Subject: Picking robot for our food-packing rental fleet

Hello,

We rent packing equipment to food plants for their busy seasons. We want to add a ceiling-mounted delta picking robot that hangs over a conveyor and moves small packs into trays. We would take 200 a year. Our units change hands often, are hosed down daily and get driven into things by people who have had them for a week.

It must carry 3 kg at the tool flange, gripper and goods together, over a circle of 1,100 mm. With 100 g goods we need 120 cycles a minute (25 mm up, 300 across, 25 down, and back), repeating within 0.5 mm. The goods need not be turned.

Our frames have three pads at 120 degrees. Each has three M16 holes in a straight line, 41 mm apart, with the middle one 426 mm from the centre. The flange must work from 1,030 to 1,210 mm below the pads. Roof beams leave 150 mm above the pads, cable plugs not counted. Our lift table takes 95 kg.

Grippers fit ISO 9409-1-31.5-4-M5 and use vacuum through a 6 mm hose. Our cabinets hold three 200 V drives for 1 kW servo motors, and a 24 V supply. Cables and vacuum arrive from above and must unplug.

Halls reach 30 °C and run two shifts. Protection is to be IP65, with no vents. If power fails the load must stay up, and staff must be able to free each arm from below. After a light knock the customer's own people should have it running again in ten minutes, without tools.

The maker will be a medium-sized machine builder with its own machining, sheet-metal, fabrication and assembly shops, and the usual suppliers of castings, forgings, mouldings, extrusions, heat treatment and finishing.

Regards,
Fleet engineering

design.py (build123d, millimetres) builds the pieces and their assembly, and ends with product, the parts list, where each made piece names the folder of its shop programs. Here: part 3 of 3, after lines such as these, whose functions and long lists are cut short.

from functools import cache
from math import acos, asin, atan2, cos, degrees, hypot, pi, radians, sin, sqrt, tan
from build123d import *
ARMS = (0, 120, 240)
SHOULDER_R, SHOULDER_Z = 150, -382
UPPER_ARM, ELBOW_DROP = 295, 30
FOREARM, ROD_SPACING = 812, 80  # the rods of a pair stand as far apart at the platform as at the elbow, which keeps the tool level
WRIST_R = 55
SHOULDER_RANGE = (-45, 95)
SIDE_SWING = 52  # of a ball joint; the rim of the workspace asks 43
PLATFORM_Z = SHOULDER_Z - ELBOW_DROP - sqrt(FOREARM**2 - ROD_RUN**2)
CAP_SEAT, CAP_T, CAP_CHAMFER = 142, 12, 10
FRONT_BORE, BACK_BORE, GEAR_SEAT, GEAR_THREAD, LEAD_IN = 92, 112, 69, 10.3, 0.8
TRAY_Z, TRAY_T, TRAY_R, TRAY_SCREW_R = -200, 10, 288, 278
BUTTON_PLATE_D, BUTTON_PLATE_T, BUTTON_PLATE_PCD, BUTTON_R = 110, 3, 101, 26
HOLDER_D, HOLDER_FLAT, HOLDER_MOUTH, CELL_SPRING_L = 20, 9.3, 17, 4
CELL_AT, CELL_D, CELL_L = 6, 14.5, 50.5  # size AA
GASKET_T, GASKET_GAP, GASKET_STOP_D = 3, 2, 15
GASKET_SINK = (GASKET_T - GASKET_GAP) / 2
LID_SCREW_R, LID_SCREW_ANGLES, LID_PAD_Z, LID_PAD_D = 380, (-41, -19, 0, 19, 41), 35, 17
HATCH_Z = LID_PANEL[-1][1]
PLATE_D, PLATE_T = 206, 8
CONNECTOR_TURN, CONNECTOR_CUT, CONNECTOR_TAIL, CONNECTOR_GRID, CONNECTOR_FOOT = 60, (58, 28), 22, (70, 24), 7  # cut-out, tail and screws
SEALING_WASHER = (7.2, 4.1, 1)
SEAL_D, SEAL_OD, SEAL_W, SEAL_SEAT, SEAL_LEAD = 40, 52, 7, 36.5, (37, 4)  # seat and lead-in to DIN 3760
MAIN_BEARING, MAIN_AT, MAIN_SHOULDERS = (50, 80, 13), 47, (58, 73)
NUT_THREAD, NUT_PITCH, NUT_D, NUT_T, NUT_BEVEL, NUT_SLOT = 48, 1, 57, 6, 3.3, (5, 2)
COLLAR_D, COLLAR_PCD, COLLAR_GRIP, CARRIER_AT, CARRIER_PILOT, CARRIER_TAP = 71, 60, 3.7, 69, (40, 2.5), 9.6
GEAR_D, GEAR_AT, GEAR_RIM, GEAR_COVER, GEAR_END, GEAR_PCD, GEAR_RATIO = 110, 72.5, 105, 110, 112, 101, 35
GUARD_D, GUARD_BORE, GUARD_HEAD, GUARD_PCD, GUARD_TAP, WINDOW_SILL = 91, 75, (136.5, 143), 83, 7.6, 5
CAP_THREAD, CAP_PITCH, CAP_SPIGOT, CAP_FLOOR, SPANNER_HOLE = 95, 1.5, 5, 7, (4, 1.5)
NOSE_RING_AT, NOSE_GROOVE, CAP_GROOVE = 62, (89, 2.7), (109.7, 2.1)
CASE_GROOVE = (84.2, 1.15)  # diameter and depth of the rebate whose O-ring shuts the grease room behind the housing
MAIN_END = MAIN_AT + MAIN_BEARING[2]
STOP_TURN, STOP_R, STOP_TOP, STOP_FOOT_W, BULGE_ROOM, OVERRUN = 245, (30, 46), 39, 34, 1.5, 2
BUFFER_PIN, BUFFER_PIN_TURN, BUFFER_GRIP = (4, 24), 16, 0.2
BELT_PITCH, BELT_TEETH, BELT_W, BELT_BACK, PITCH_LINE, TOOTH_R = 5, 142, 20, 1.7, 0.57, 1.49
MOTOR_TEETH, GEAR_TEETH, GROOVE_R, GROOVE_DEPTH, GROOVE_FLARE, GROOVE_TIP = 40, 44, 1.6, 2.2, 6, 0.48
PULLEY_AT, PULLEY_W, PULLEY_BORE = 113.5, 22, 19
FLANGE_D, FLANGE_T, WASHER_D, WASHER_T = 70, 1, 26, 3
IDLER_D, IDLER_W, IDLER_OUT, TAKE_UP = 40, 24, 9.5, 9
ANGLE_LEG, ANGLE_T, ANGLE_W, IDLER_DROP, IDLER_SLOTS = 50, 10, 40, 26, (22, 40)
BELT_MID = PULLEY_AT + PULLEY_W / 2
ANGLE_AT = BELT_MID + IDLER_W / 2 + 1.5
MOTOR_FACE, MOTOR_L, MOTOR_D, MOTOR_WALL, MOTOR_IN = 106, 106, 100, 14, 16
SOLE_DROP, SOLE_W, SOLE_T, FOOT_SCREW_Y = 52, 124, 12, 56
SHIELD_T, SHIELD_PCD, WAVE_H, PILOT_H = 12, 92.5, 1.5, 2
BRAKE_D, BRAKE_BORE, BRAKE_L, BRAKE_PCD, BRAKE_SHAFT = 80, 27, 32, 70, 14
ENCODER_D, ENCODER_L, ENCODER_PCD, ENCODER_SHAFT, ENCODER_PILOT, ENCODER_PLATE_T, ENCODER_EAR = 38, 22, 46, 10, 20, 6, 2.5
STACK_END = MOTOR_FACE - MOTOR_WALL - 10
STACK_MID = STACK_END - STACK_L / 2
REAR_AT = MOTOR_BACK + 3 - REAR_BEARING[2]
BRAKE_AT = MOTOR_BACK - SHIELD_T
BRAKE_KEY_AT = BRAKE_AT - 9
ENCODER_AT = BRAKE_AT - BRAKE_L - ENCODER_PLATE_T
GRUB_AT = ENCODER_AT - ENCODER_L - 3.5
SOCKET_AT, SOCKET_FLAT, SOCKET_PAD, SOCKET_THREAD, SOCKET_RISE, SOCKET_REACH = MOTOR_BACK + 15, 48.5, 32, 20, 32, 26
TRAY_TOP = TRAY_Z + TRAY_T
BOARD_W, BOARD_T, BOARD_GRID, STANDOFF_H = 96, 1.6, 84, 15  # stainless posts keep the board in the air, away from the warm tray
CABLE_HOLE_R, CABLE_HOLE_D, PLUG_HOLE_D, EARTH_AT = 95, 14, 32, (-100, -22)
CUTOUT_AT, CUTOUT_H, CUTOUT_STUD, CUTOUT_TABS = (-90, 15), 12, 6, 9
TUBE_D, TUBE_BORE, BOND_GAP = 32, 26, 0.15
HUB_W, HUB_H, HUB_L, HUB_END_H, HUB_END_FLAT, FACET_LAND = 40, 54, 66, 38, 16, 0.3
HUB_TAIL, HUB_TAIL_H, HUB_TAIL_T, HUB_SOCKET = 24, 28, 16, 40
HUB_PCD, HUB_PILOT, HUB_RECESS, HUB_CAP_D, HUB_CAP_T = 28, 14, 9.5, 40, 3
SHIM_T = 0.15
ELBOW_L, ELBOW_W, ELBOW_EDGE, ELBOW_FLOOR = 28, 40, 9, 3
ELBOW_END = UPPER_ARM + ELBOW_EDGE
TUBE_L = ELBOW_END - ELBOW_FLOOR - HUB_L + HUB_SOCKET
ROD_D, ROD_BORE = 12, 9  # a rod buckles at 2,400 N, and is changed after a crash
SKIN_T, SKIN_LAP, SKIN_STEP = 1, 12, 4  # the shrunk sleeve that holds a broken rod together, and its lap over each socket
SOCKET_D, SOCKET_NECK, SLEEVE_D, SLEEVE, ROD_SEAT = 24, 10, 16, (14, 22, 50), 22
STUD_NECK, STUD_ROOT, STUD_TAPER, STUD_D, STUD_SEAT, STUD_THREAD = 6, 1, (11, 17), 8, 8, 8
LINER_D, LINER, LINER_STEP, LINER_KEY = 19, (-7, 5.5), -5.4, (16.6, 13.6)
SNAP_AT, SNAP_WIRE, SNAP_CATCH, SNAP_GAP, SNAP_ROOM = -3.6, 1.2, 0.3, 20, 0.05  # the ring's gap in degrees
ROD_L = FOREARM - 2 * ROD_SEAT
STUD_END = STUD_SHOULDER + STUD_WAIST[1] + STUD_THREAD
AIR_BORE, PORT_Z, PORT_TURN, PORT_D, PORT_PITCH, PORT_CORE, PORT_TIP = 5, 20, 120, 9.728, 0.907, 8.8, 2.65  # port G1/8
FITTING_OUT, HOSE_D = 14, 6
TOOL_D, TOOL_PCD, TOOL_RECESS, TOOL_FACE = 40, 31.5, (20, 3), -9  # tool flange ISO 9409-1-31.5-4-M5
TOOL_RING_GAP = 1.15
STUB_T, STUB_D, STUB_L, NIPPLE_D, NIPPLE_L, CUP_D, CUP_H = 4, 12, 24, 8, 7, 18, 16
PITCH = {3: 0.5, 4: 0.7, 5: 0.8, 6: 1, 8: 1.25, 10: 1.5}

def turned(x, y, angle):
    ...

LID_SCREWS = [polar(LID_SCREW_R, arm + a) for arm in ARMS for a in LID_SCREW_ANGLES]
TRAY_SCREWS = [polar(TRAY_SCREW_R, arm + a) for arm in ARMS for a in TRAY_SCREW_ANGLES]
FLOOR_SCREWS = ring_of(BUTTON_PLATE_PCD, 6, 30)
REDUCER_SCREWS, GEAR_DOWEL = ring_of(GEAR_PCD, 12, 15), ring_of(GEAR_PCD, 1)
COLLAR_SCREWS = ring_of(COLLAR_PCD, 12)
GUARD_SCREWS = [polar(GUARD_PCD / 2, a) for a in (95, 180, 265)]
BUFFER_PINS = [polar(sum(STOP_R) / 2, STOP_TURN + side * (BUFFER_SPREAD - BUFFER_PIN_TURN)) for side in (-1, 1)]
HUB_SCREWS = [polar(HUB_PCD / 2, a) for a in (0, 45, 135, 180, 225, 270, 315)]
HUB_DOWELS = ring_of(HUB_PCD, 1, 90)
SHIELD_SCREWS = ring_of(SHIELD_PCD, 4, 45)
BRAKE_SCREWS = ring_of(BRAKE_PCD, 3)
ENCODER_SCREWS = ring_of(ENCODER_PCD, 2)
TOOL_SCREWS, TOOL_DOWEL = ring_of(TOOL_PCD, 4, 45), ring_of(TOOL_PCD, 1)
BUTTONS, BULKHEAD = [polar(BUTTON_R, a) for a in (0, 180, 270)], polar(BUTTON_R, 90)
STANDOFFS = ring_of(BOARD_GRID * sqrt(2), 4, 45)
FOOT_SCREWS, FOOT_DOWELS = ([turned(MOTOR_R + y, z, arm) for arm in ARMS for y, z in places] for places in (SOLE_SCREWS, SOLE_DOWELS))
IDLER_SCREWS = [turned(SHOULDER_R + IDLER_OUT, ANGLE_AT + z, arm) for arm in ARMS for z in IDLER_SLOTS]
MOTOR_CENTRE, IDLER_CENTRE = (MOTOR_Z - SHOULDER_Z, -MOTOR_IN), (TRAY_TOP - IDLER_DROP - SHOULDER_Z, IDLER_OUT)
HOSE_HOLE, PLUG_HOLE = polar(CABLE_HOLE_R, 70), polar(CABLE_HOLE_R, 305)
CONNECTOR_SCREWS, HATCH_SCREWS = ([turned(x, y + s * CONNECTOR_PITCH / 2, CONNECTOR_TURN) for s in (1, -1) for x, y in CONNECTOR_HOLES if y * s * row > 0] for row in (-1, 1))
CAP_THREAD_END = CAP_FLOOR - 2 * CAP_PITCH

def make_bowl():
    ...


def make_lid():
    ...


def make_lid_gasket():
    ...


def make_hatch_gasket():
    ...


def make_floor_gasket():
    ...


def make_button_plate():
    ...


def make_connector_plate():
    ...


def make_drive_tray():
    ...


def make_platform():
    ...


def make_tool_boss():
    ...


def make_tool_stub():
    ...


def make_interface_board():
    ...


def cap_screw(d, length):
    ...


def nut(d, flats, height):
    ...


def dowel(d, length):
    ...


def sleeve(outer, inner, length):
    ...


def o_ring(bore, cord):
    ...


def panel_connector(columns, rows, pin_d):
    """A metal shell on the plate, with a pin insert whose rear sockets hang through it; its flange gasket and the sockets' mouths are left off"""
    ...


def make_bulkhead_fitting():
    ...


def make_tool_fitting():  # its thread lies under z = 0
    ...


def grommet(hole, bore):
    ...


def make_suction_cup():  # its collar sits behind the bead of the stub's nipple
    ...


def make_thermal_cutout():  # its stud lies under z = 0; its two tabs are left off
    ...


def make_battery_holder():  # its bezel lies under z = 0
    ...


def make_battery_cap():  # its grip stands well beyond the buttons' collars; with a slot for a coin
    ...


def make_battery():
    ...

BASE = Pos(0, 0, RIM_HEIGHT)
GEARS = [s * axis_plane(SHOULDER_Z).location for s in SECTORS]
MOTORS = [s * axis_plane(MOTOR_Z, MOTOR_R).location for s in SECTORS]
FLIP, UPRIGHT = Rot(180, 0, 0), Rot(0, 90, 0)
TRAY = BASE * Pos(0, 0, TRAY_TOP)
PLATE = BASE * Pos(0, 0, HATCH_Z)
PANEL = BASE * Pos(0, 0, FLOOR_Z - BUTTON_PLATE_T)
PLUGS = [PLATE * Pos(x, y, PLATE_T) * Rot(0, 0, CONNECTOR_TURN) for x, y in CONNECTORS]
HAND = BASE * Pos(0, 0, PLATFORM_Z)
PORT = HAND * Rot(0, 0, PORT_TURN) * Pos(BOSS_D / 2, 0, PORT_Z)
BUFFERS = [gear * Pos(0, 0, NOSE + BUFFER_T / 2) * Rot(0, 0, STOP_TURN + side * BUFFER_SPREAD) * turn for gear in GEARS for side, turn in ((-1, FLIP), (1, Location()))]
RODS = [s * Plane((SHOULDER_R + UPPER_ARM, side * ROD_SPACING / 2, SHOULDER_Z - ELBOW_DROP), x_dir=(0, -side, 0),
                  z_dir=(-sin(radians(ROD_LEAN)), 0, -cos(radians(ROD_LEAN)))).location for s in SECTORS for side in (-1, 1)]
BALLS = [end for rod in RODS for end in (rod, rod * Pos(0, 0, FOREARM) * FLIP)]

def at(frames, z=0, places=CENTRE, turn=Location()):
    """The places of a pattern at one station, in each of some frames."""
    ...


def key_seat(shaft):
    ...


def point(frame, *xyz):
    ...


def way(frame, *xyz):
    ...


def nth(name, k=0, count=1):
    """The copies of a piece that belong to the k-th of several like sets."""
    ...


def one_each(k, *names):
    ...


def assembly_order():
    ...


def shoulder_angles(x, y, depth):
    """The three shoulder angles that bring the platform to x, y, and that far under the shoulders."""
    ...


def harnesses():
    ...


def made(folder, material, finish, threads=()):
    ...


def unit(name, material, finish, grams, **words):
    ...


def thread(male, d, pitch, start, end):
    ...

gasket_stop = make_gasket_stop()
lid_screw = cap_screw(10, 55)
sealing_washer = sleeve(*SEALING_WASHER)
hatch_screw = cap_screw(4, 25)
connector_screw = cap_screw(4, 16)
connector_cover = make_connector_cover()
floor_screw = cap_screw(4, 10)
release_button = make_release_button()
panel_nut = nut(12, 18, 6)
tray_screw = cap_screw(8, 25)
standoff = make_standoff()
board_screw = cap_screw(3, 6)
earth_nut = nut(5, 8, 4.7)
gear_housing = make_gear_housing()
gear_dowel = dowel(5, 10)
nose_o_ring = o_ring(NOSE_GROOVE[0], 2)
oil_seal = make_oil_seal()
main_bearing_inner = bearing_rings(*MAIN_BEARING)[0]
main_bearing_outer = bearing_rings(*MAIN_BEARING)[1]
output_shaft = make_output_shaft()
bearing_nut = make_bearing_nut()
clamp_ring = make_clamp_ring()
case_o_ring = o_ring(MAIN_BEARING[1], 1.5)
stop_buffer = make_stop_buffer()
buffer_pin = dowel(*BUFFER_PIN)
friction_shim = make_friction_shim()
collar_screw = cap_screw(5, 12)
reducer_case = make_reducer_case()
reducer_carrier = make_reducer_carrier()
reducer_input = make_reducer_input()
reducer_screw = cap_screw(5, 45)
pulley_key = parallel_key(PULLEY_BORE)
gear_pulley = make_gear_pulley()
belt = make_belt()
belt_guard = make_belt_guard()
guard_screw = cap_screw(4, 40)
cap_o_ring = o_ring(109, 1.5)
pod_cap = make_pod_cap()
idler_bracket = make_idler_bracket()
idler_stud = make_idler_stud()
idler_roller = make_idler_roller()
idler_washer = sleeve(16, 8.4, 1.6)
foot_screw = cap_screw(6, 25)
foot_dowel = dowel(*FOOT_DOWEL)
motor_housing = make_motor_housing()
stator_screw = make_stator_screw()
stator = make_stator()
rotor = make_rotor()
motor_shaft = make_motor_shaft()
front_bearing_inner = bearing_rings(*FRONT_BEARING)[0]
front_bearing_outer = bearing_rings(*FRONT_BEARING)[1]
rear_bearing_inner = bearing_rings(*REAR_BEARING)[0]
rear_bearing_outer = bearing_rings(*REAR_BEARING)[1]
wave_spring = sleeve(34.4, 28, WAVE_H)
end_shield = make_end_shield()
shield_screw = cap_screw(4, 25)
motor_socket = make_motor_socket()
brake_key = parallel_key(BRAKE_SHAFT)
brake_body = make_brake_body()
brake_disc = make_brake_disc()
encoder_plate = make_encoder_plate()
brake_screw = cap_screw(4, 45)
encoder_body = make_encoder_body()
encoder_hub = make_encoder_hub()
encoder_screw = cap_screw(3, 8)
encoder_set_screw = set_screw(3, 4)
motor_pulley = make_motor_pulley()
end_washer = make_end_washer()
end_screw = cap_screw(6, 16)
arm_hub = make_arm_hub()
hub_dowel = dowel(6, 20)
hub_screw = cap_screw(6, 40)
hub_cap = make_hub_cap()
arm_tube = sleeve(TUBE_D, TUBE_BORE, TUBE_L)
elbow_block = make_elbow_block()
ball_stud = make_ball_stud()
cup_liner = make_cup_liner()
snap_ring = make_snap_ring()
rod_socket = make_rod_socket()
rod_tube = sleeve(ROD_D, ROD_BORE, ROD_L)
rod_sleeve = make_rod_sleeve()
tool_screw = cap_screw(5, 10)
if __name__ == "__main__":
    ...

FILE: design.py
    shaft_ends = at(MOTORS, PULLEY_AT + PULLEY_W + FLANGE_T) + at(GEARS, PULLEY_AT + PULLEY_W)

    assembly = Compound(children=[
        BASE * make_bowl(),  # Bowl-1

        BASE * Pos(0, 0, -GASKET_SINK) * make_lid_gasket(),  # Lid gasket-1
        *[place * gasket_stop for place in at([BASE], 0, LID_SCREWS)],  # Gasket stop
        BASE * make_lid(),  # Lid-1
        *[place * lid_screw for place in at([BASE], LID_PAD_Z, LID_SCREWS)],  # Lid screw
        BASE * Pos(0, 0, HATCH_Z - GASKET_GAP - GASKET_SINK) * make_hatch_gasket(),  # Hatch gasket-1
        PLATE * make_connector_plate(),  # Connector plate-1
        *[place * sealing_washer for place in at([PLATE], PLATE_T + CONNECTOR_FOOT, HATCH_SCREWS + CONNECTOR_SCREWS)],  # Sealing washer
        *[place * hatch_screw for place in at([PLATE], PLATE_T + CONNECTOR_FOOT + SEALING_WASHER[2], HATCH_SCREWS)],  # Hatch screw
        PLUGS[0] * panel_connector(7, 3, 2.5),  # Power connector-1
        PLUGS[1] * panel_connector(6, 3, 1.6),  # Signal connector-1
        *[place * connector_screw for place in at([PLATE], PLATE_T + CONNECTOR_FOOT + SEALING_WASHER[2], CONNECTOR_SCREWS)],  # Connector screw
        *[place * connector_cover for place in PLUGS],  # Connector cover
        PANEL * Pos(0, 0, BUTTON_PLATE_T - GASKET_SINK) * make_floor_gasket(),  # Floor gasket-1
        PANEL * make_button_plate(),  # Button plate-1
        *[place * floor_screw for place in at([PANEL], 0, FLOOR_SCREWS, FLIP)],  # Floor screw
        *[place * release_button for place in at([PANEL], 0, BUTTONS)],  # Release button
        PANEL * Pos(*BULKHEAD) * make_bulkhead_fitting(),  # Bulkhead fitting-1
        *[place * panel_nut for place in at([PANEL], BUTTON_PLATE_T, [*BUTTONS, BULKHEAD])],  # Panel nut
        PANEL * make_battery_holder(),  # Battery holder-1
        PANEL * Pos(0, 0, BUTTON_PLATE_T) * nut(HOLDER_D, 24, 4),  # Holder nut-1
        PANEL * Pos(0, 0, CELL_AT) * make_battery(),  # Battery-1
        PANEL * make_battery_cap(),  # Battery cap-1
        PANEL * Pos(0, 0, CELL_AT - CELL_SPRING_L) * sleeve(8, 6.8, CELL_SPRING_L),  # Contact spring-1
        BASE * Pos(0, 0, TRAY_Z) * make_drive_tray(),  # Drive tray-1
        *[place * tray_screw for place in at([TRAY], 0, TRAY_SCREWS)],  # Tray screw
        TRAY * Pos(*HOSE_HOLE) * grommet(CABLE_HOLE_D, HOSE_D - 0.4),  # Hose grommet-1
        TRAY * Pos(*PLUG_HOLE) * grommet(PLUG_HOLE_D, PLUG_HOLE_D - 6),  # Plug grommet-1
        *[place * standoff for place in at([TRAY], 0, STANDOFFS)],  # Standoff
        TRAY * Pos(0, 0, STANDOFF_H) * make_interface_board(),  # Interface board-1
        *[place * board_screw for place in at([TRAY], STANDOFF_H + BOARD_T, STANDOFFS)],  # Board screw
        TRAY * Pos(*CUTOUT_AT) * make_thermal_cutout(),  # Thermal cut-out-1
        TRAY * Pos(*EARTH_AT, -TRAY_T) * FLIP * cap_screw(5, 20),  # Earth stud-1
        *[place * earth_nut for place in at([TRAY], 0, [EARTH_AT]) + at([TRAY], 5.5, [EARTH_AT])],  # Earth nut
        *[place * gear_housing for place in GEARS],  # Gear housing
        *[place * gear_dowel for place in at(GEARS, GEAR_SEAT - 7, GEAR_DOWEL)],  # Gear dowel
        *[place * nose_o_ring for place in at(GEARS, NOSE_RING_AT)],  # Nose O-ring
        *[place * oil_seal for place in (g * Pos(0, 0, z) for g in GEARS for z in (SEAL_SEAT - SEAL_W, SEAL_SEAT - 2 * SEAL_W))],  # Oil seal
        *[place * main_bearing_inner for place in at(GEARS, MAIN_AT)],  # Main bearing inner
        *[place * main_bearing_outer for place in at(GEARS, MAIN_AT)],  # Main bearing outer
        *[place * output_shaft for place in GEARS],  # Output shaft
        *[place * bearing_nut for place in GEARS],  # Bearing nut
        *[place * clamp_ring for place in GEARS],  # Clamp ring
        *[place * collar_screw for place in at(GEARS, CARRIER_AT - COLLAR_GRIP, COLLAR_SCREWS, FLIP)],  # Collar screw
        *[place * reducer_case for place in GEARS],  # Reducer case
        *[place * case_o_ring for place in at(GEARS, GEAR_AT - CASE_GROOVE[1] / 2)],  # Case O-ring
        *[place * reducer_carrier for place in GEARS],  # Reducer carrier
        *[place * reducer_input for place in GEARS],  # Reducer input
        *[place * reducer_screw for place in at(GEARS, GEAR_RIM, REDUCER_SCREWS)],  # Reducer screw
        *[place * pulley_key for place in at(GEARS, BELT_MID, key_seat(PULLEY_BORE))],  # Input key
        *[place * gear_pulley for place in at(GEARS, PULLEY_AT)],  # Gear pulley
        *[place * belt for place in at(GEARS, BELT_MID)],  # Belt
        *[place * belt_guard for place in GEARS],  # Belt guard
        *[place * guard_screw for place in at(GEARS, GUARD_HEAD[1], GUARD_SCREWS)],  # Guard screw
        *[place * cap_o_ring for place in at(GEARS, CAP_SEAT - CAP_SPIGOT / 2)],  # Cap O-ring
        *[place * pod_cap for place in at(GEARS, CAP_SEAT)],  # Pod cap
        *[place * idler_bracket for place in at(GEARS, ANGLE_AT, [(TRAY_TOP + ANGLE_T - SHOULDER_Z, IDLER_OUT)], Rot(0, 0, 180))],  # Idler bracket
        *[place * idler_stud for place in at(GEARS, BELT_MID, [IDLER_CENTRE])],  # Idler stud
        *[place * idler_roller for place in at(GEARS, BELT_MID, [IDLER_CENTRE])],  # Idler roller
        *[place * idler_washer for place in at([TRAY], ANGLE_T, IDLER_SCREWS)],  # Idler washer
        *[place * tray_screw for place in at([TRAY], ANGLE_T + 1.6, IDLER_SCREWS)],  # Idler screw
        *[place * foot_screw for place in at([TRAY], SOLE_T, FOOT_SCREWS)],  # Foot screw
        *[place * foot_dowel for place in at([TRAY], -TRAY_T, FOOT_DOWELS)],  # Foot dowel
        *[place * motor_housing for place in MOTORS],  # Motor housing
        *[place * stator for place in at(MOTORS, STACK_END)],  # Stator
        *[place * stator_screw for place in at(MOTORS, STACK_MID, [(MOTOR_D / 2, 0)], UPRIGHT)],  # Stator screw
        *[place * rotor for place in at(MOTORS, STACK_END)],  # Rotor
        *[place * motor_shaft for place in MOTORS],  # Motor shaft
        *[place * front_bearing_inner for place in at(MOTORS, MOTOR_FACE - MOTOR_WALL)],  # Front bearing inner
        *[place * front_bearing_outer for place in at(MOTORS, MOTOR_FACE - MOTOR_WALL)],  # Front bearing outer
        *[place * rear_bearing_inner for place in at(MOTORS, REAR_AT)],  # Rear bearing inner
        *[place * rear_bearing_outer for place in at(MOTORS, REAR_AT)],  # Rear bearing outer
        *[place * wave_spring for place in at(MOTORS, REAR_AT - WAVE_H)],  # Wave spring
        *[place * end_shield for place in MOTORS],  # End shield
        *[place * shield_screw for place in at(MOTORS, BRAKE_AT - PILOT_H, SHIELD_SCREWS, FLIP)],  # Shield screw
        *[place * motor_socket for place in at(MOTORS, SOCKET_AT, [(SOCKET_FLAT, 0)])],  # Motor socket
        *[place * brake_key for place in at(MOTORS, BRAKE_KEY_AT, key_seat(BRAKE_SHAFT))],  # Brake key
        *[place * brake_body for place in at(MOTORS, BRAKE_AT)],  # Brake body
        *[place * brake_disc for place in at(MOTORS, BRAKE_AT)],  # Brake disc
        *[place * encoder_plate for place in at(MOTORS, ENCODER_AT)],  # Encoder plate
        *[place * brake_screw for place in at(MOTORS, ENCODER_AT, BRAKE_SCREWS, FLIP)],  # Brake screw
        *[place * encoder_body for place in at(MOTORS, ENCODER_AT)],  # Encoder body
        *[place * encoder_hub for place in at(MOTORS, ENCODER_AT)],  # Encoder hub
        *[place * encoder_screw for place in at(MOTORS, ENCODER_AT - ENCODER_EAR, ENCODER_SCREWS, FLIP)],  # Encoder screw
        *[place * encoder_set_screw for place in at(MOTORS, GRUB_AT, [(ENCODER_SHAFT / 2 + 3.5, 0)], UPRIGHT)],  # Encoder set screw
        *[place * pulley_key for place in at(MOTORS, BELT_MID, key_seat(PULLEY_BORE))],  # Motor key
        *[place * motor_pulley for place in at(MOTORS, PULLEY_AT)],  # Motor pulley
        *[place * end_washer for place in shaft_ends],  # End washer
        *[place * end_screw for place in at(shaft_ends, WASHER_T)],  # End screw
        *[place * arm_hub for place in GEARS],  # Arm hub
        *[place * friction_shim for place in at(GEARS, HUB_W / 2)],  # Friction shim
        *[place * stop_buffer for place in BUFFERS],  # Stop buffer
        *[place * buffer_pin for place in at(GEARS, STOP_TOP - 3 - BUFFER_PIN[1], BUFFER_PINS)],  # Buffer pin
        *[place * hub_dowel for place in at(GEARS, HUB_W / 2 - 10, HUB_DOWELS)],  # Hub dowel
        *[place * hub_screw for place in at(GEARS, HUB_RECESS - HUB_W / 2, HUB_SCREWS, FLIP)],  # Hub screw
        *[place * hub_cap for place in at(GEARS, HUB_RECESS - HUB_W / 2, turn=FLIP)],  # Hub cap
        *[place * arm_tube for place in at(GEARS, 0, [(0, HUB_L - HUB_SOCKET)], Rot(-90, 0, 0))],  # Arm tube
        *[place * elbow_block for place in at(GEARS, 0, [(0, ELBOW_END)])],  # Elbow block
        *[place * ball_stud for place in at(BALLS, turn=UPRIGHT)],  # Ball stud
        *[place * Rot(0, 0, half) * cup_liner for place in at(BALLS, turn=UPRIGHT) for half in (0, 180)],  # Cup liner
        *[place * snap_ring for place in at(BALLS, 0, [(SNAP_AT, 0)], UPRIGHT)],  # Snap ring
        *[place * rod_socket for place in BALLS],  # Rod socket
        *[place * rod_tube for place in at(RODS, ROD_SEAT)],  # Rod tube
        *[place * rod_sleeve for place in RODS],  # Rod sleeve
        HAND * make_platform(),  # Platform-1
        HAND * Rot(0, 0, PORT_TURN) * make_tool_boss(),  # Tool boss-1
        PORT * UPRIGHT * make_tool_fitting(),  # Tool fitting-1
        HAND * Pos(0, 0, TOOL_FACE + TOOL_RECESS[1] - TOOL_RING_GAP / 2) * o_ring(17, 1.5),  # Tool O-ring-1
        HAND * Pos(0, 0, TOOL_FACE) * make_tool_stub(),  # Tool stub-1
        HAND * Pos(*TOOL_DOWEL[0], TOOL_FACE - STUB_T) * dowel(5, 12),  # Tool dowel-1
        *[place * tool_screw for place in at([HAND], TOOL_FACE - STUB_T, TOOL_SCREWS, FLIP)],  # Tool screw
        HAND * Pos(0, 0, TOOL_FACE - STUB_L) * make_suction_cup(),  # Suction cup-1
    ])

    CAST, BAR, STRONG, SHEET = "aluminium A356", "aluminium 6061-T6", "aluminium 7075-T6", "aluminium 5052-H32"
    WHITE, GREY, ANODISED, DARK, STEEL = "#f2f2f2 paint", "#c4c4c4 paint", "aluminium", "#45424a anodised aluminium", "stainless steel"
    MOTOR = "frameless servo motor 85 x 55, 200 V 1 kW, 3.2 N m, 3000 rpm, class F, with PTC thermistors in the winding"
    REDUCER = "two-stage low-backlash planetary reducer set, size 110, 35:1, 200 N m rated, 360 accelerating, 500 at an emergency stop, with a sealed input"
    BRAKE = "spring-applied holding brake 24 V 11 W, 4 N m"
    ENCODER = "multi-turn absolute encoder 17 bit, 5 V, hollow shaft 10, to 115 C"
    CROSSED = "crossed roller bearing CRBH 5013, one-piece rings, 50 x 80 x 13"
    IDLER = f"plain belt idler {IDLER_D} x {IDLER_W} on two sealed ball bearings, M10 stud"
    HOLDER = "sealed panel-mount holder for one AA, IP67, with spring contacts, screw cap and nut"
    # Every screw, nut and ball stud is set with medium threadlocker. Hub, collar and reducer screws are class 12.9, the rest A2-70.
    STANDARD = {"Lid screw": "ISO4762 M10x55", "Hatch screw": "ISO4762 M4x25", "Connector screw": "ISO4762 M4x16", "Floor screw": "ISO4762 M4x10",
                "Panel nut": "ISO4035 M12x1", "Tray screw": "ISO4762 M8x25", "Board screw": "ISO4762 M3x6",
                "Earth stud": "ISO4762 M5x20", "Earth nut": "ISO4032 M5", "Collar screw": "ISO4762 M5x12",
                "Reducer screw": "ISO4762 M5x45", "Guard screw": "ISO4762 M4x40", "Foot screw": "ISO4762 M6x25", "Foot dowel": "ISO2338 6x16",
                "Idler washer": "ISO7089 M8", "Idler screw": "ISO4762 M8x25",
                "Front bearing inner": "BEARING 6005", "Front bearing outer": "BEARING 6005", "Rear bearing inner": "BEARING 6003", "Rear bearing outer": "BEARING 6003",
                "Shield screw": "ISO4762 M4x25", "Brake screw": "ISO4762 M4x45", "Encoder screw": "ISO4762 M3x8", "Encoder set screw": "ISO4026 M3x4",
                "End screw": "ISO4762 M6x16", "Hub screw": "ISO4762 M6x40", "Buffer pin": "ISO2338 4x24",
                "Tool dowel": "ISO2338 5x12", "Tool screw": "ISO4762 M5x10"}
    SETS, SWING = range(3), {"tilt": [-SIDE_SWING, SIDE_SWING], "lean": [-SIDE_SWING, SIDE_SWING]}
    PICKS, PLACE, HIGH, CARRY, GRIP = ((-450, -160), (-230, 400)), (450, -160), 625, 660, SHOULDER_Z - PLATFORM_Z - 2

    product = {
        "name": "Ceiling-mounted delta picking robot",
        "yearly": 200,
        "pieces": {
            "Bowl": made("bowl", CAST, GREY),
            "Lid": made("lid", CAST, WHITE),
            "Lid gasket": made("lid_gasket", "foam", "black rubber"),
            "Gasket stop": made("gasket_stop", "stainless steel 304", STEEL),
            "Hatch gasket": made("hatch_gasket", "foam", "black rubber"),
            "Floor gasket": made("floor_gasket", "foam", "black rubber"),
            "Connector plate": made("connector_plate", SHEET, WHITE),
            "Button plate": made("button_plate", "stainless steel 304", STEEL),
            "Drive tray": made("drive_tray", SHEET, "aluminium"),
            "Interface board": made("interface_board", "FR4", "green plastic"),
            "Gear housing": made("gear_housing", BAR, ANODISED),
            "Output shaft": made("output_shaft", "alloy steel 42CrMo4", "nickel", [thread(True, NUT_THREAD, NUT_PITCH, (0, 0, MAIN_AT - NUT_T), (0, 0, MAIN_AT - 1.2))]),
            "Bearing nut": made("bearing_nut", "steel C45", "blackened steel", [thread(False, NUT_THREAD, NUT_PITCH, (0, 0, MAIN_AT - NUT_T), (0, 0, MAIN_AT))]),
            "Clamp ring": made("clamp_ring", "steel C45", "blackened steel"),
            "Belt guard": made("belt_guard", BAR, ANODISED, [thread(True, CAP_THREAD, CAP_PITCH, (0, 0, GUARD_HEAD[1]), (0, 0, GUARD_HEAD[0]))]),
            "Pod cap": made("pod_cap", BAR, GREY, [thread(False, CAP_THREAD, CAP_PITCH, (0, 0, -CAP_SPIGOT), (0, 0, CAP_THREAD_END))]),
            "End washer": made("end_washer", "stainless steel 304", STEEL),
            "Idler bracket": made("idler_bracket", BAR, "aluminium"),
            "Motor housing": made("motor_housing", "aluminium 6063-T6", DARK),
            "End shield": made("end_shield", BAR, DARK),
            "Motor shaft": made("motor_shaft", "steel C45", "blackened steel"),
            "Encoder plate": made("encoder_plate", BAR, DARK),
            "Arm hub": made("arm_hub", STRONG, ANODISED),
            "Stop buffer": made("stop_buffer", "TPU", "black rubber"),  # 72 Shore D
            "Hub cap": made("hub_cap", BAR, ANODISED),
            "Elbow block": made("elbow_block", STRONG, ANODISED, [thread(False, 6, 1, *[(-ELBOW_DROP, -ELBOW_EDGE, s * (ELBOW_W / 2 - STUD_SEAT)) for s in (-1, 1)])]),
            "Ball stud": made("ball_stud", "stainless steel 420", STEEL, [thread(True, 6, 1, (0, 0, STUD_END), (0, 0, STUD_END - STUD_THREAD))]),
            "Rod socket": made("rod_socket", STRONG, ANODISED),
            "Cup liner": made("cup_liner", "acetal (POM)", "white plastic"),  # a bearing grade with 20% PTFE, good for 0.3 MPa m/s dry
            "Platform": made("platform", STRONG, DARK, [thread(False, 6, 1, *[(*turned(WRIST_R, s * (ELBOW_W / 2 - STUD_SEAT), arm), 0) for s in (-1, 1)]) for arm in ARMS]),
            "Tool boss": made("tool_boss", BAR, ANODISED),
            "Tool stub": made("tool_stub", BAR, DARK),
            **{name: {"bought": size, "finish": "blackened steel" if name in ("Hub screw", "Reducer screw", "Collar screw") else STEEL} for name, size in STANDARD.items()},
            "Gear dowel": unit("hardened dowel pin ISO 8734 5 x 10", "bearing steel 100Cr6", "steel", 1.5),
            "Hub dowel": unit("hardened dowel pin ISO 8734 6 x 20", "bearing steel 100Cr6", "steel", 4.4),
            "Sealing washer": unit("bonded sealing washer M4, 4.1 x 7.2 x 1", "stainless steel 304", STEEL, 0.2),
            "Nose O-ring": {"bought": "ORING 89x2", "material": "rubber NBR"},
            "Case O-ring": {"bought": "ORING 80x1.5", "material": "rubber NBR"},
            "Cap O-ring": {"bought": "ORING 109x1.5", "material": "rubber NBR"},
            "Tool O-ring": {"bought": "ORING 17x1.5", "material": "rubber NBR"},
            "Battery": unit("lithium thionyl chloride primary cell AA 3.6 V 2000 mAh", "steel", "purple plastic", 18),
            "Battery holder": unit(HOLDER, "PA6-GF30", "black plastic", 12,
                                   threads=[thread(True, HOLDER_D, 1, (0, 0, 0), (0, 0, 12)), thread(False, HOLDER_MOUTH, 1, (0, 0, -3), (0, 0, CELL_AT))]),
            "Battery cap": unit(HOLDER, "PA6-GF30", "black plastic", 4, threads=[thread(True, HOLDER_MOUTH, 1, (0, 0, -3), (0, 0, CELL_AT - CELL_SPRING_L))]),
            "Contact spring": unit(HOLDER, "phosphor bronze", "nickel", 0.3),  # 8 long when free
            "Holder nut": unit(HOLDER, "brass", "nickel", 6, threads=[thread(False, HOLDER_D, 1, (0, 0, 0), (0, 0, 4))]),
            "Arm tube": unit(f"roll-wrapped carbon fibre tube {TUBE_D} x {TUBE_BORE} x {TUBE_L}", "carbon fibre", "#161616 plastic", 116),
            "Rod tube": unit(f"pultruded high-modulus carbon fibre tube {ROD_D} x {ROD_BORE} x {ROD_L}, 230 GPa lengthwise", "carbon fibre", "#161616 plastic", 61),
            "Rod sleeve": unit(f"tough polyolefin heat-shrink tube 19 to 6 with hot-melt lining, {FOREARM - 2 * (SLEEVE[2] - SKIN_LAP)} long when shrunk", "TPE", "#161616 plastic", 30),
            "Stator": unit(MOTOR, "steel", "copper", 1650),
            "Stator screw": unit("set screw with dog point ISO 4028 M6 x 10", "steel", "blackened steel", 1.5, threads=[thread(True, 6, 1, (0, 0, 0), (0, 0, -7))]),
            "Rotor": unit(MOTOR, "steel", "steel", 500),
            "Reducer case": unit(REDUCER, "steel", "blackened steel", 1150, threads=[thread(False, 4, PITCH[4], (*p, GEAR_COVER), (*p, GEAR_COVER - GUARD_TAP)) for p in GUARD_SCREWS]),
            "Reducer carrier": unit(REDUCER, "steel", "steel", 1000, threads=[thread(False, 5, PITCH[5], (*p, CARRIER_AT), (*p, CARRIER_AT + CARRIER_TAP)) for p in COLLAR_SCREWS]),
            "Reducer input": unit(REDUCER, "steel", "steel", 130, threads=[thread(False, 6, 1, (0, 0, PULLEY_AT + PULLEY_W - 0.3), (0, 0, PULLEY_AT + PULLEY_W - 16))]),
            "Brake body": unit(BRAKE, "steel", "zinc steel", 760),
            "Brake disc": unit(BRAKE, "steel", "blackened steel", 90),
            "Encoder body": unit(ENCODER, "PBT-GF30", "black plastic", 45),
            "Encoder hub": unit(ENCODER, "steel", "steel", 25, threads=[thread(False, 3, 0.5, (8, 0, GRUB_AT - ENCODER_AT), (ENCODER_SHAFT / 2, 0, GRUB_AT - ENCODER_AT))]),
            "Main bearing inner": unit(CROSSED, "bearing steel 100Cr6", "steel", 90),
            "Main bearing outer": unit(CROSSED, "bearing steel 100Cr6", "steel", 200),
            "Oil seal": unit("radial shaft seal DIN 3760 A 40 x 52 x 7", "rubber NBR", "black rubber", 12),
            "Snap ring": unit(f"round-wire snap ring for a bore of {LINER_D}, wire {SNAP_WIRE}, 20.6 across when free", "stainless spring steel 301", STEEL, 0.5, flexible=True),
            "Wave spring": unit("bearing preload wave washer 28 x 34.4, free height 3, 60 N at 1.5", "spring steel", "blackened steel", 2),
            "Friction shim": unit(f"diamond-coated friction shim {SEAL_LEAD[0]} x {HUB_PILOT + 1} x {SHIM_T}, 8 holes on {HUB_PCD}, static friction 0.5 or more", "spring steel", "nickel", 0.7),
            "Thermal cut-out": unit("bimetal thermal cut-out with an M4 stud, opens at 90 C, gold contacts 24 V 0.1 A", "brass", "brass", 9,
                                    threads=[thread(True, 4, PITCH[4], (0, 0, 0), (0, 0, -CUTOUT_STUD))]),
            "Gear pulley": unit(f"toothed pulley HTD {GEAR_TEETH}-5M-{BELT_W}, bore {PULLEY_BORE} H7 with keyway", STRONG, ANODISED, 120),
            "Motor pulley": unit(f"flanged toothed pulley HTD {MOTOR_TEETH}-5M-{BELT_W}, bore {PULLEY_BORE} H7 with keyway", STRONG, ANODISED, 120),
            "Idler stud": unit(IDLER, "steel", "zinc steel", 60, threads=[thread(True, 10, PITCH[10], (0, 0, ANGLE_AT - BELT_MID), (0, 0, ANGLE_AT - BELT_MID + ANGLE_T))]),
            "Idler roller": unit(IDLER, BAR, ANODISED, 80),
            "Belt": unit(f"high-torque toothed belt HTD {BELT_TEETH * BELT_PITCH}-5M-{BELT_W}, HNBR, to 130 C", "rubber NBR", "black rubber", 38),
            "Motor key": unit("parallel key DIN 6885 A 6 x 6 x 18", "steel C45", "steel", 5),
            "Input key": unit("parallel key DIN 6885 A 6 x 6 x 18", "steel C45", "steel", 5),
            "Brake key": unit("parallel key DIN 6885 A 5 x 5 x 12", "steel C45", "steel", 2),
            "Motor socket": unit("angled M23 power receptacle 3 + PE + 4, 630 V 28 A, M20 x 1.5 foot", "zinc", "nickel", 110, threads=[thread(True, SOCKET_THREAD, 1.5, (0, 0, 0), (-6, 0, 0))]),
            "Power connector": unit("rectangular feed-through panel connector with flange gasket, 12 + PE 400 V 20 A and 9 signal contacts", "zinc", "aluminium", 140),
            "Signal connector": unit("rectangular feed-through panel connector with flange gasket, 17 contacts 50 V 5 A and one air contact", "zinc", "aluminium", 140),
            "Connector cover": unit("push-on protective cap for the panel connector", "TPE", "white plastic", 18),
            "Release button": unit("sealed push button 12 mm IP67, normally open, 24 V 2 A", "stainless steel 304", STEEL, 12, threads=[thread(True, 12, 1, (0, 0, 0), (0, 0, 14))]),
            "Bulkhead fitting": unit("push-in bulkhead union for 6 mm tube, M12 x 1, with FKM seals and sealing ring, to 150 C", "brass", "nickel", 20, threads=[thread(True, 12, 1, (0, 0, 0), (0, 0, 14))]),
            "Tool fitting": unit("straight push-in fitting G1/8 for 6 mm tube, with sealing coat", "brass", "nickel", 9, threads=[thread(True, PORT_D, PORT_PITCH, (0, 0, 0), (0, 0, -6))]),
            "Hose grommet": unit(f"cable grommet for a hole of {CABLE_HOLE_D} in {TRAY_T} mm plate", "rubber EPDM", "black rubber", 2),
            "Plug grommet": unit(f"cable grommet for a hole of {PLUG_HOLE_D} in {TRAY_T} mm plate", "rubber EPDM", "black rubber", 5),
            "Suction cup": unit(f"bellows suction cup {CUP_D} mm", "rubber NBR", "black rubber", 2),  # for goods to 0.1 kg; heavier ones take a gripper on the flange
            "Standoff": unit(f"hexagon standoff M3 x {STANDOFF_H}, male and female", "stainless steel 303", STEEL, 3,
                             threads=[thread(True, 3, 0.5, (0, 0, 0), (0, 0, -6)), thread(False, 3, 0.5, (0, 0, STANDOFF_H), (0, 0, STANDOFF_H - 7))]),
        },
        "bodies": {
            "base": ["Bowl-1"],
            **{f"upper arm {k + 1}": [*one_each(k, "Output shaft", "Main bearing inner", "Bearing nut", "Reducer carrier", "Friction shim", "Arm hub", "Hub dowel", "Hub cap", "Arm tube", "Elbow block"),
                                      *nth("Stop buffer", k, 2), *nth("Buffer pin", k, 2), *nth("Collar screw", k, 12), *nth("Hub screw", k, len(HUB_SCREWS)), *nth("Ball stud", k, 4)[::2]] for k in SETS},
            **{f"gear input {k + 1}": [*one_each(k, "Reducer input", "Input key", "Gear pulley"), *one_each(k + 3, "End washer", "End screw")] for k in SETS},
            **{f"rotor {k + 1}": one_each(k, "Motor shaft", "Rotor", "Front bearing inner", "Rear bearing inner", "Brake key", "Brake disc", "Encoder hub", "Encoder set screw",
                                          "Motor key", "Motor pulley", "End washer", "End screw") for k in SETS},
            **{f"idler {k + 1}": nth("Idler roller", k) for k in SETS},
            **{f"rod {r + 1}": [*nth("Rod tube", r), *nth("Rod sleeve", r), *nth("Rod socket", r, 2), *nth("Cup liner", r, 4), *nth("Snap ring", r, 2)] for r in range(6)},
            "platform": [*one_each(0, "Platform", "Tool boss", "Tool fitting", "Tool O-ring", "Tool stub", "Tool dowel", "Suction cup"), *nth("Tool screw", 0, 4), *nth("Ball stud", 0, 12)[1::2]],
        },
        "joins": [
            *([*one_each(k, a, b), how] for k in SETS for a, b, how in (
                ("Main bearing inner", "Output shaft", "press"), ("Main bearing outer", "Gear housing", "press"), ("Hub dowel", "Arm hub", "press"),
                ("Stator", "Motor housing", "press"), ("Rotor", "Motor shaft", "glue"), ("Front bearing outer", "Motor housing", "glue"),
                ("Front bearing inner", "Motor shaft", "press"), ("Rear bearing inner", "Motor shaft", "press"),
                ("Hub cap", "Arm hub", "press"), ("Arm tube", "Arm hub", "glue"), ("Arm tube", "Elbow block", "glue"))),
            *([copy, f"{seat}-{k + 1}", how] for k in SETS for name, count, seat, how in (
                ("Buffer pin", 2, "Arm hub", "press"), ("Oil seal", 2, "Gear housing", "press")) for copy in nth(name, k, count)),
            *([copy, "Bowl-1", "press"] for copy in nth("Gear dowel", 0, 3)),
            *([copy, "Drive tray-1", "press"] for copy in nth("Foot dowel", 0, len(FOOT_DOWELS))),
            *([f"{name}-{n // 2 + 1}", f"Rod socket-{n + 1}", "glue"] for name in ("Rod tube", "Rod sleeve") for n in range(12)),
            *([*one_each(r, "Rod sleeve", "Rod tube"), "glue"] for r in range(6)),
            *([*one_each(n, "Snap ring", "Rod socket"), "snap"] for n in range(12)),
            *([*one_each(n, "Stop buffer", "Buffer pin"), "press"] for n in range(6)),
            ["Connector cover-1", "Power connector-1", "press"], ["Connector cover-2", "Signal connector-1", "press"],
            *([copy, "Drive tray-1", "snap"] for copy in ("Hose grommet-1", "Plug grommet-1")),
            ["Tool boss-1", "Platform-1", "glue"], ["Tool dowel-1", "Tool stub-1", "press"], ["Suction cup-1", "Tool stub-1", "press"],
        ],
        # The controller limits the three shoulders together: it keeps the platform within 1,100 across and 625 to 835 under them, and a jogged arm within the balls' swing.
        # A ball turns freely about its stud; "turn" is what the linkage asks of it, with a margin. The mouth lets a rod roll idly by 28 each way
        "joints": [
            *({"name": f"shoulder {k + 1}", "type": "hinge", "on": "base", "moves": f"upper arm {k + 1}", "at": point(GEARS[k], 0, 0, (MAIN_AT + MAIN_END) / 2),
               "axis": way(GEARS[k], 0, 0, 1), "range": list(SHOULDER_RANGE)} for k in SETS),
            *({"name": f"gear input {k + 1}", "type": "hinge", "on": "base", "moves": f"gear input {k + 1}", "at": point(GEARS[k], 0, 0, GEAR_END), "axis": way(GEARS[k], 0, 0, 1)} for k in SETS),
            *({"name": f"rotor {k + 1}", "type": "hinge", "on": "base", "moves": f"rotor {k + 1}", "at": point(MOTORS[k], 0, 0, STACK_MID), "axis": way(MOTORS[k], 0, 0, 1)} for k in SETS),
            *({"name": f"idler {k + 1}", "type": "hinge", "on": "base", "moves": f"idler {k + 1}", "at": point(GEARS[k], *IDLER_CENTRE, BELT_MID), "axis": way(GEARS[k], 0, 0, 1)} for k in SETS),
            *({"name": f"elbow {r + 1}", "type": "ball", "on": f"upper arm {r // 2 + 1}", "moves": f"rod {r + 1}", "at": point(RODS[r]),
               "axis": way(GEARS[r // 2], 0, 0, 1), "range": {**SWING, "turn": [-115, 45]}} for r in range(6)),
            {"name": "wrist", "type": "ball", "on": "rod 1", "moves": "platform", "at": point(BALLS[1]), "axis": way(BALLS[1], 1, 0, 0), "range": {**SWING, "turn": [-60, 60]}},
        ],
        "loops": [{"type": "ball", "between": [f"rod {r + 1}", "platform"], "at": point(BALLS[2 * r + 1]), "axis": way(RODS[r], 1, 0, 0)} for r in range(1, 6)],
        "couples": [
            *({"follows": f"gear input {k + 1}", "drive": f"shoulder {k + 1}", "ratio": GEAR_RATIO, "between": one_each(k, "Reducer input", "Reducer carrier"), "unit": True} for k in SETS),
            *({"follows": f"rotor {k + 1}", "drive": f"gear input {k + 1}", "ratio": GEAR_TEETH / MOTOR_TEETH, "between": one_each(k, "Motor pulley", "Gear pulley"), "belt": f"Belt-{k + 1}"} for k in SETS),
            *({"follows": f"idler {k + 1}", "drive": f"gear input {k + 1}", "between": one_each(k, "Idler roller", "Gear pulley"), "belt": f"Belt-{k + 1}", "crossed": True} for k in SETS),
        ],

        # 3.2 N m (9.5 at peak) x 38.5 x 0.9; 3000 rpm / 38.5
        "drives": [{"joint": f"shoulder {k + 1}", "by": one_each(k, "Stator", "Rotor"), "rated": 110, "peak": 300, "speed": 467, "brake": True} for k in SETS],
        "tools": [{"on": "Platform-1", "at": point(HAND, 0, 0, TOOL_FACE), "payload_kg": 3}],  # at the flange, gripper and goods together
        # The controller, its three servo drives and the two-channel stop circuit stand in a cabinet; the stop cuts motor power and the brake outputs.
        # The arms work inside a guarded cell. The cabinet fuses the motor circuits, and each drive trips on its motor's thermistors.
        # 3 x 200 V, 5.7 A (17 A peak) from each drive: power connector and plug (20 A), screened 6 x 1.5 cable, M23 socket (28 A), stator. Earth: connector to the tray's stud and to each motor.
        # A motor cable's braid is clamped all round in its M23 plug's shell, and has its own contact in the power connector; the data cables' screens meet on the board, whose posts earth them on the tray.
        # Picking at rated torque in a hall at 30 C warms the tray to 83 C and the air to 63. The tray's cut-out opens the stop circuit (24 V, through the signal connector) at 90 C:
        # the board then reaches about 82 of its converter's 90, the belts 100 of their 130, and the hose 90 of its 260.
        # 24 V, 2 A from the cabinet: signal connector, board J1, fuse. It feeds the release buttons (J8) and the 5 V, 0.5 A converter for the encoders (J2 to J4).
        # 24 V, 0.46 A from each drive's brake output: J1, blocking diode, J5 to J7, brake coil; a diode and a 24 V Zener in series let it drop fast.
        # 3.6 V from the cell: J8, resistor and diode against charging, the encoders' back-up pins.
        "harnesses": harnesses(),
        "order": assembly_order(),
        "show": [{"move": shoulder_angles(*spot, depth), "seconds": seconds} for spot, depth, seconds in (
            *(move for pick in PICKS for goal in (pick, PLACE) for move in (((0, 0), HIGH, 0.45), (goal, CARRY, 0.45), (goal, GRIP, 0.3), (goal, CARRY, 0.3))),
            ((0, 0), HIGH, 0.45), ((0, 0), SHOULDER_Z - PLATFORM_Z, 0.4))],
        "stands": False,
        "mounted": ["Bowl-1"],
        "spec": {"grams": 78200,
                 "volts": 200, "watts": 3000, "ip": 65, "mates": [["Platform-1", "PCD 31.5"]],
                 # The line carries vacuum, 0.8 bar under the room's pressure, and the air runs from the cup to the port
                 "flows": [{"of": "air", "bar": 0.8, "in": point(PORT, FITTING_OUT - 2, 0, 0), "out": point(HAND, 0, 0, TOOL_FACE - STUB_L - NIPPLE_L - 2), "bore": 3.5}]},
    }
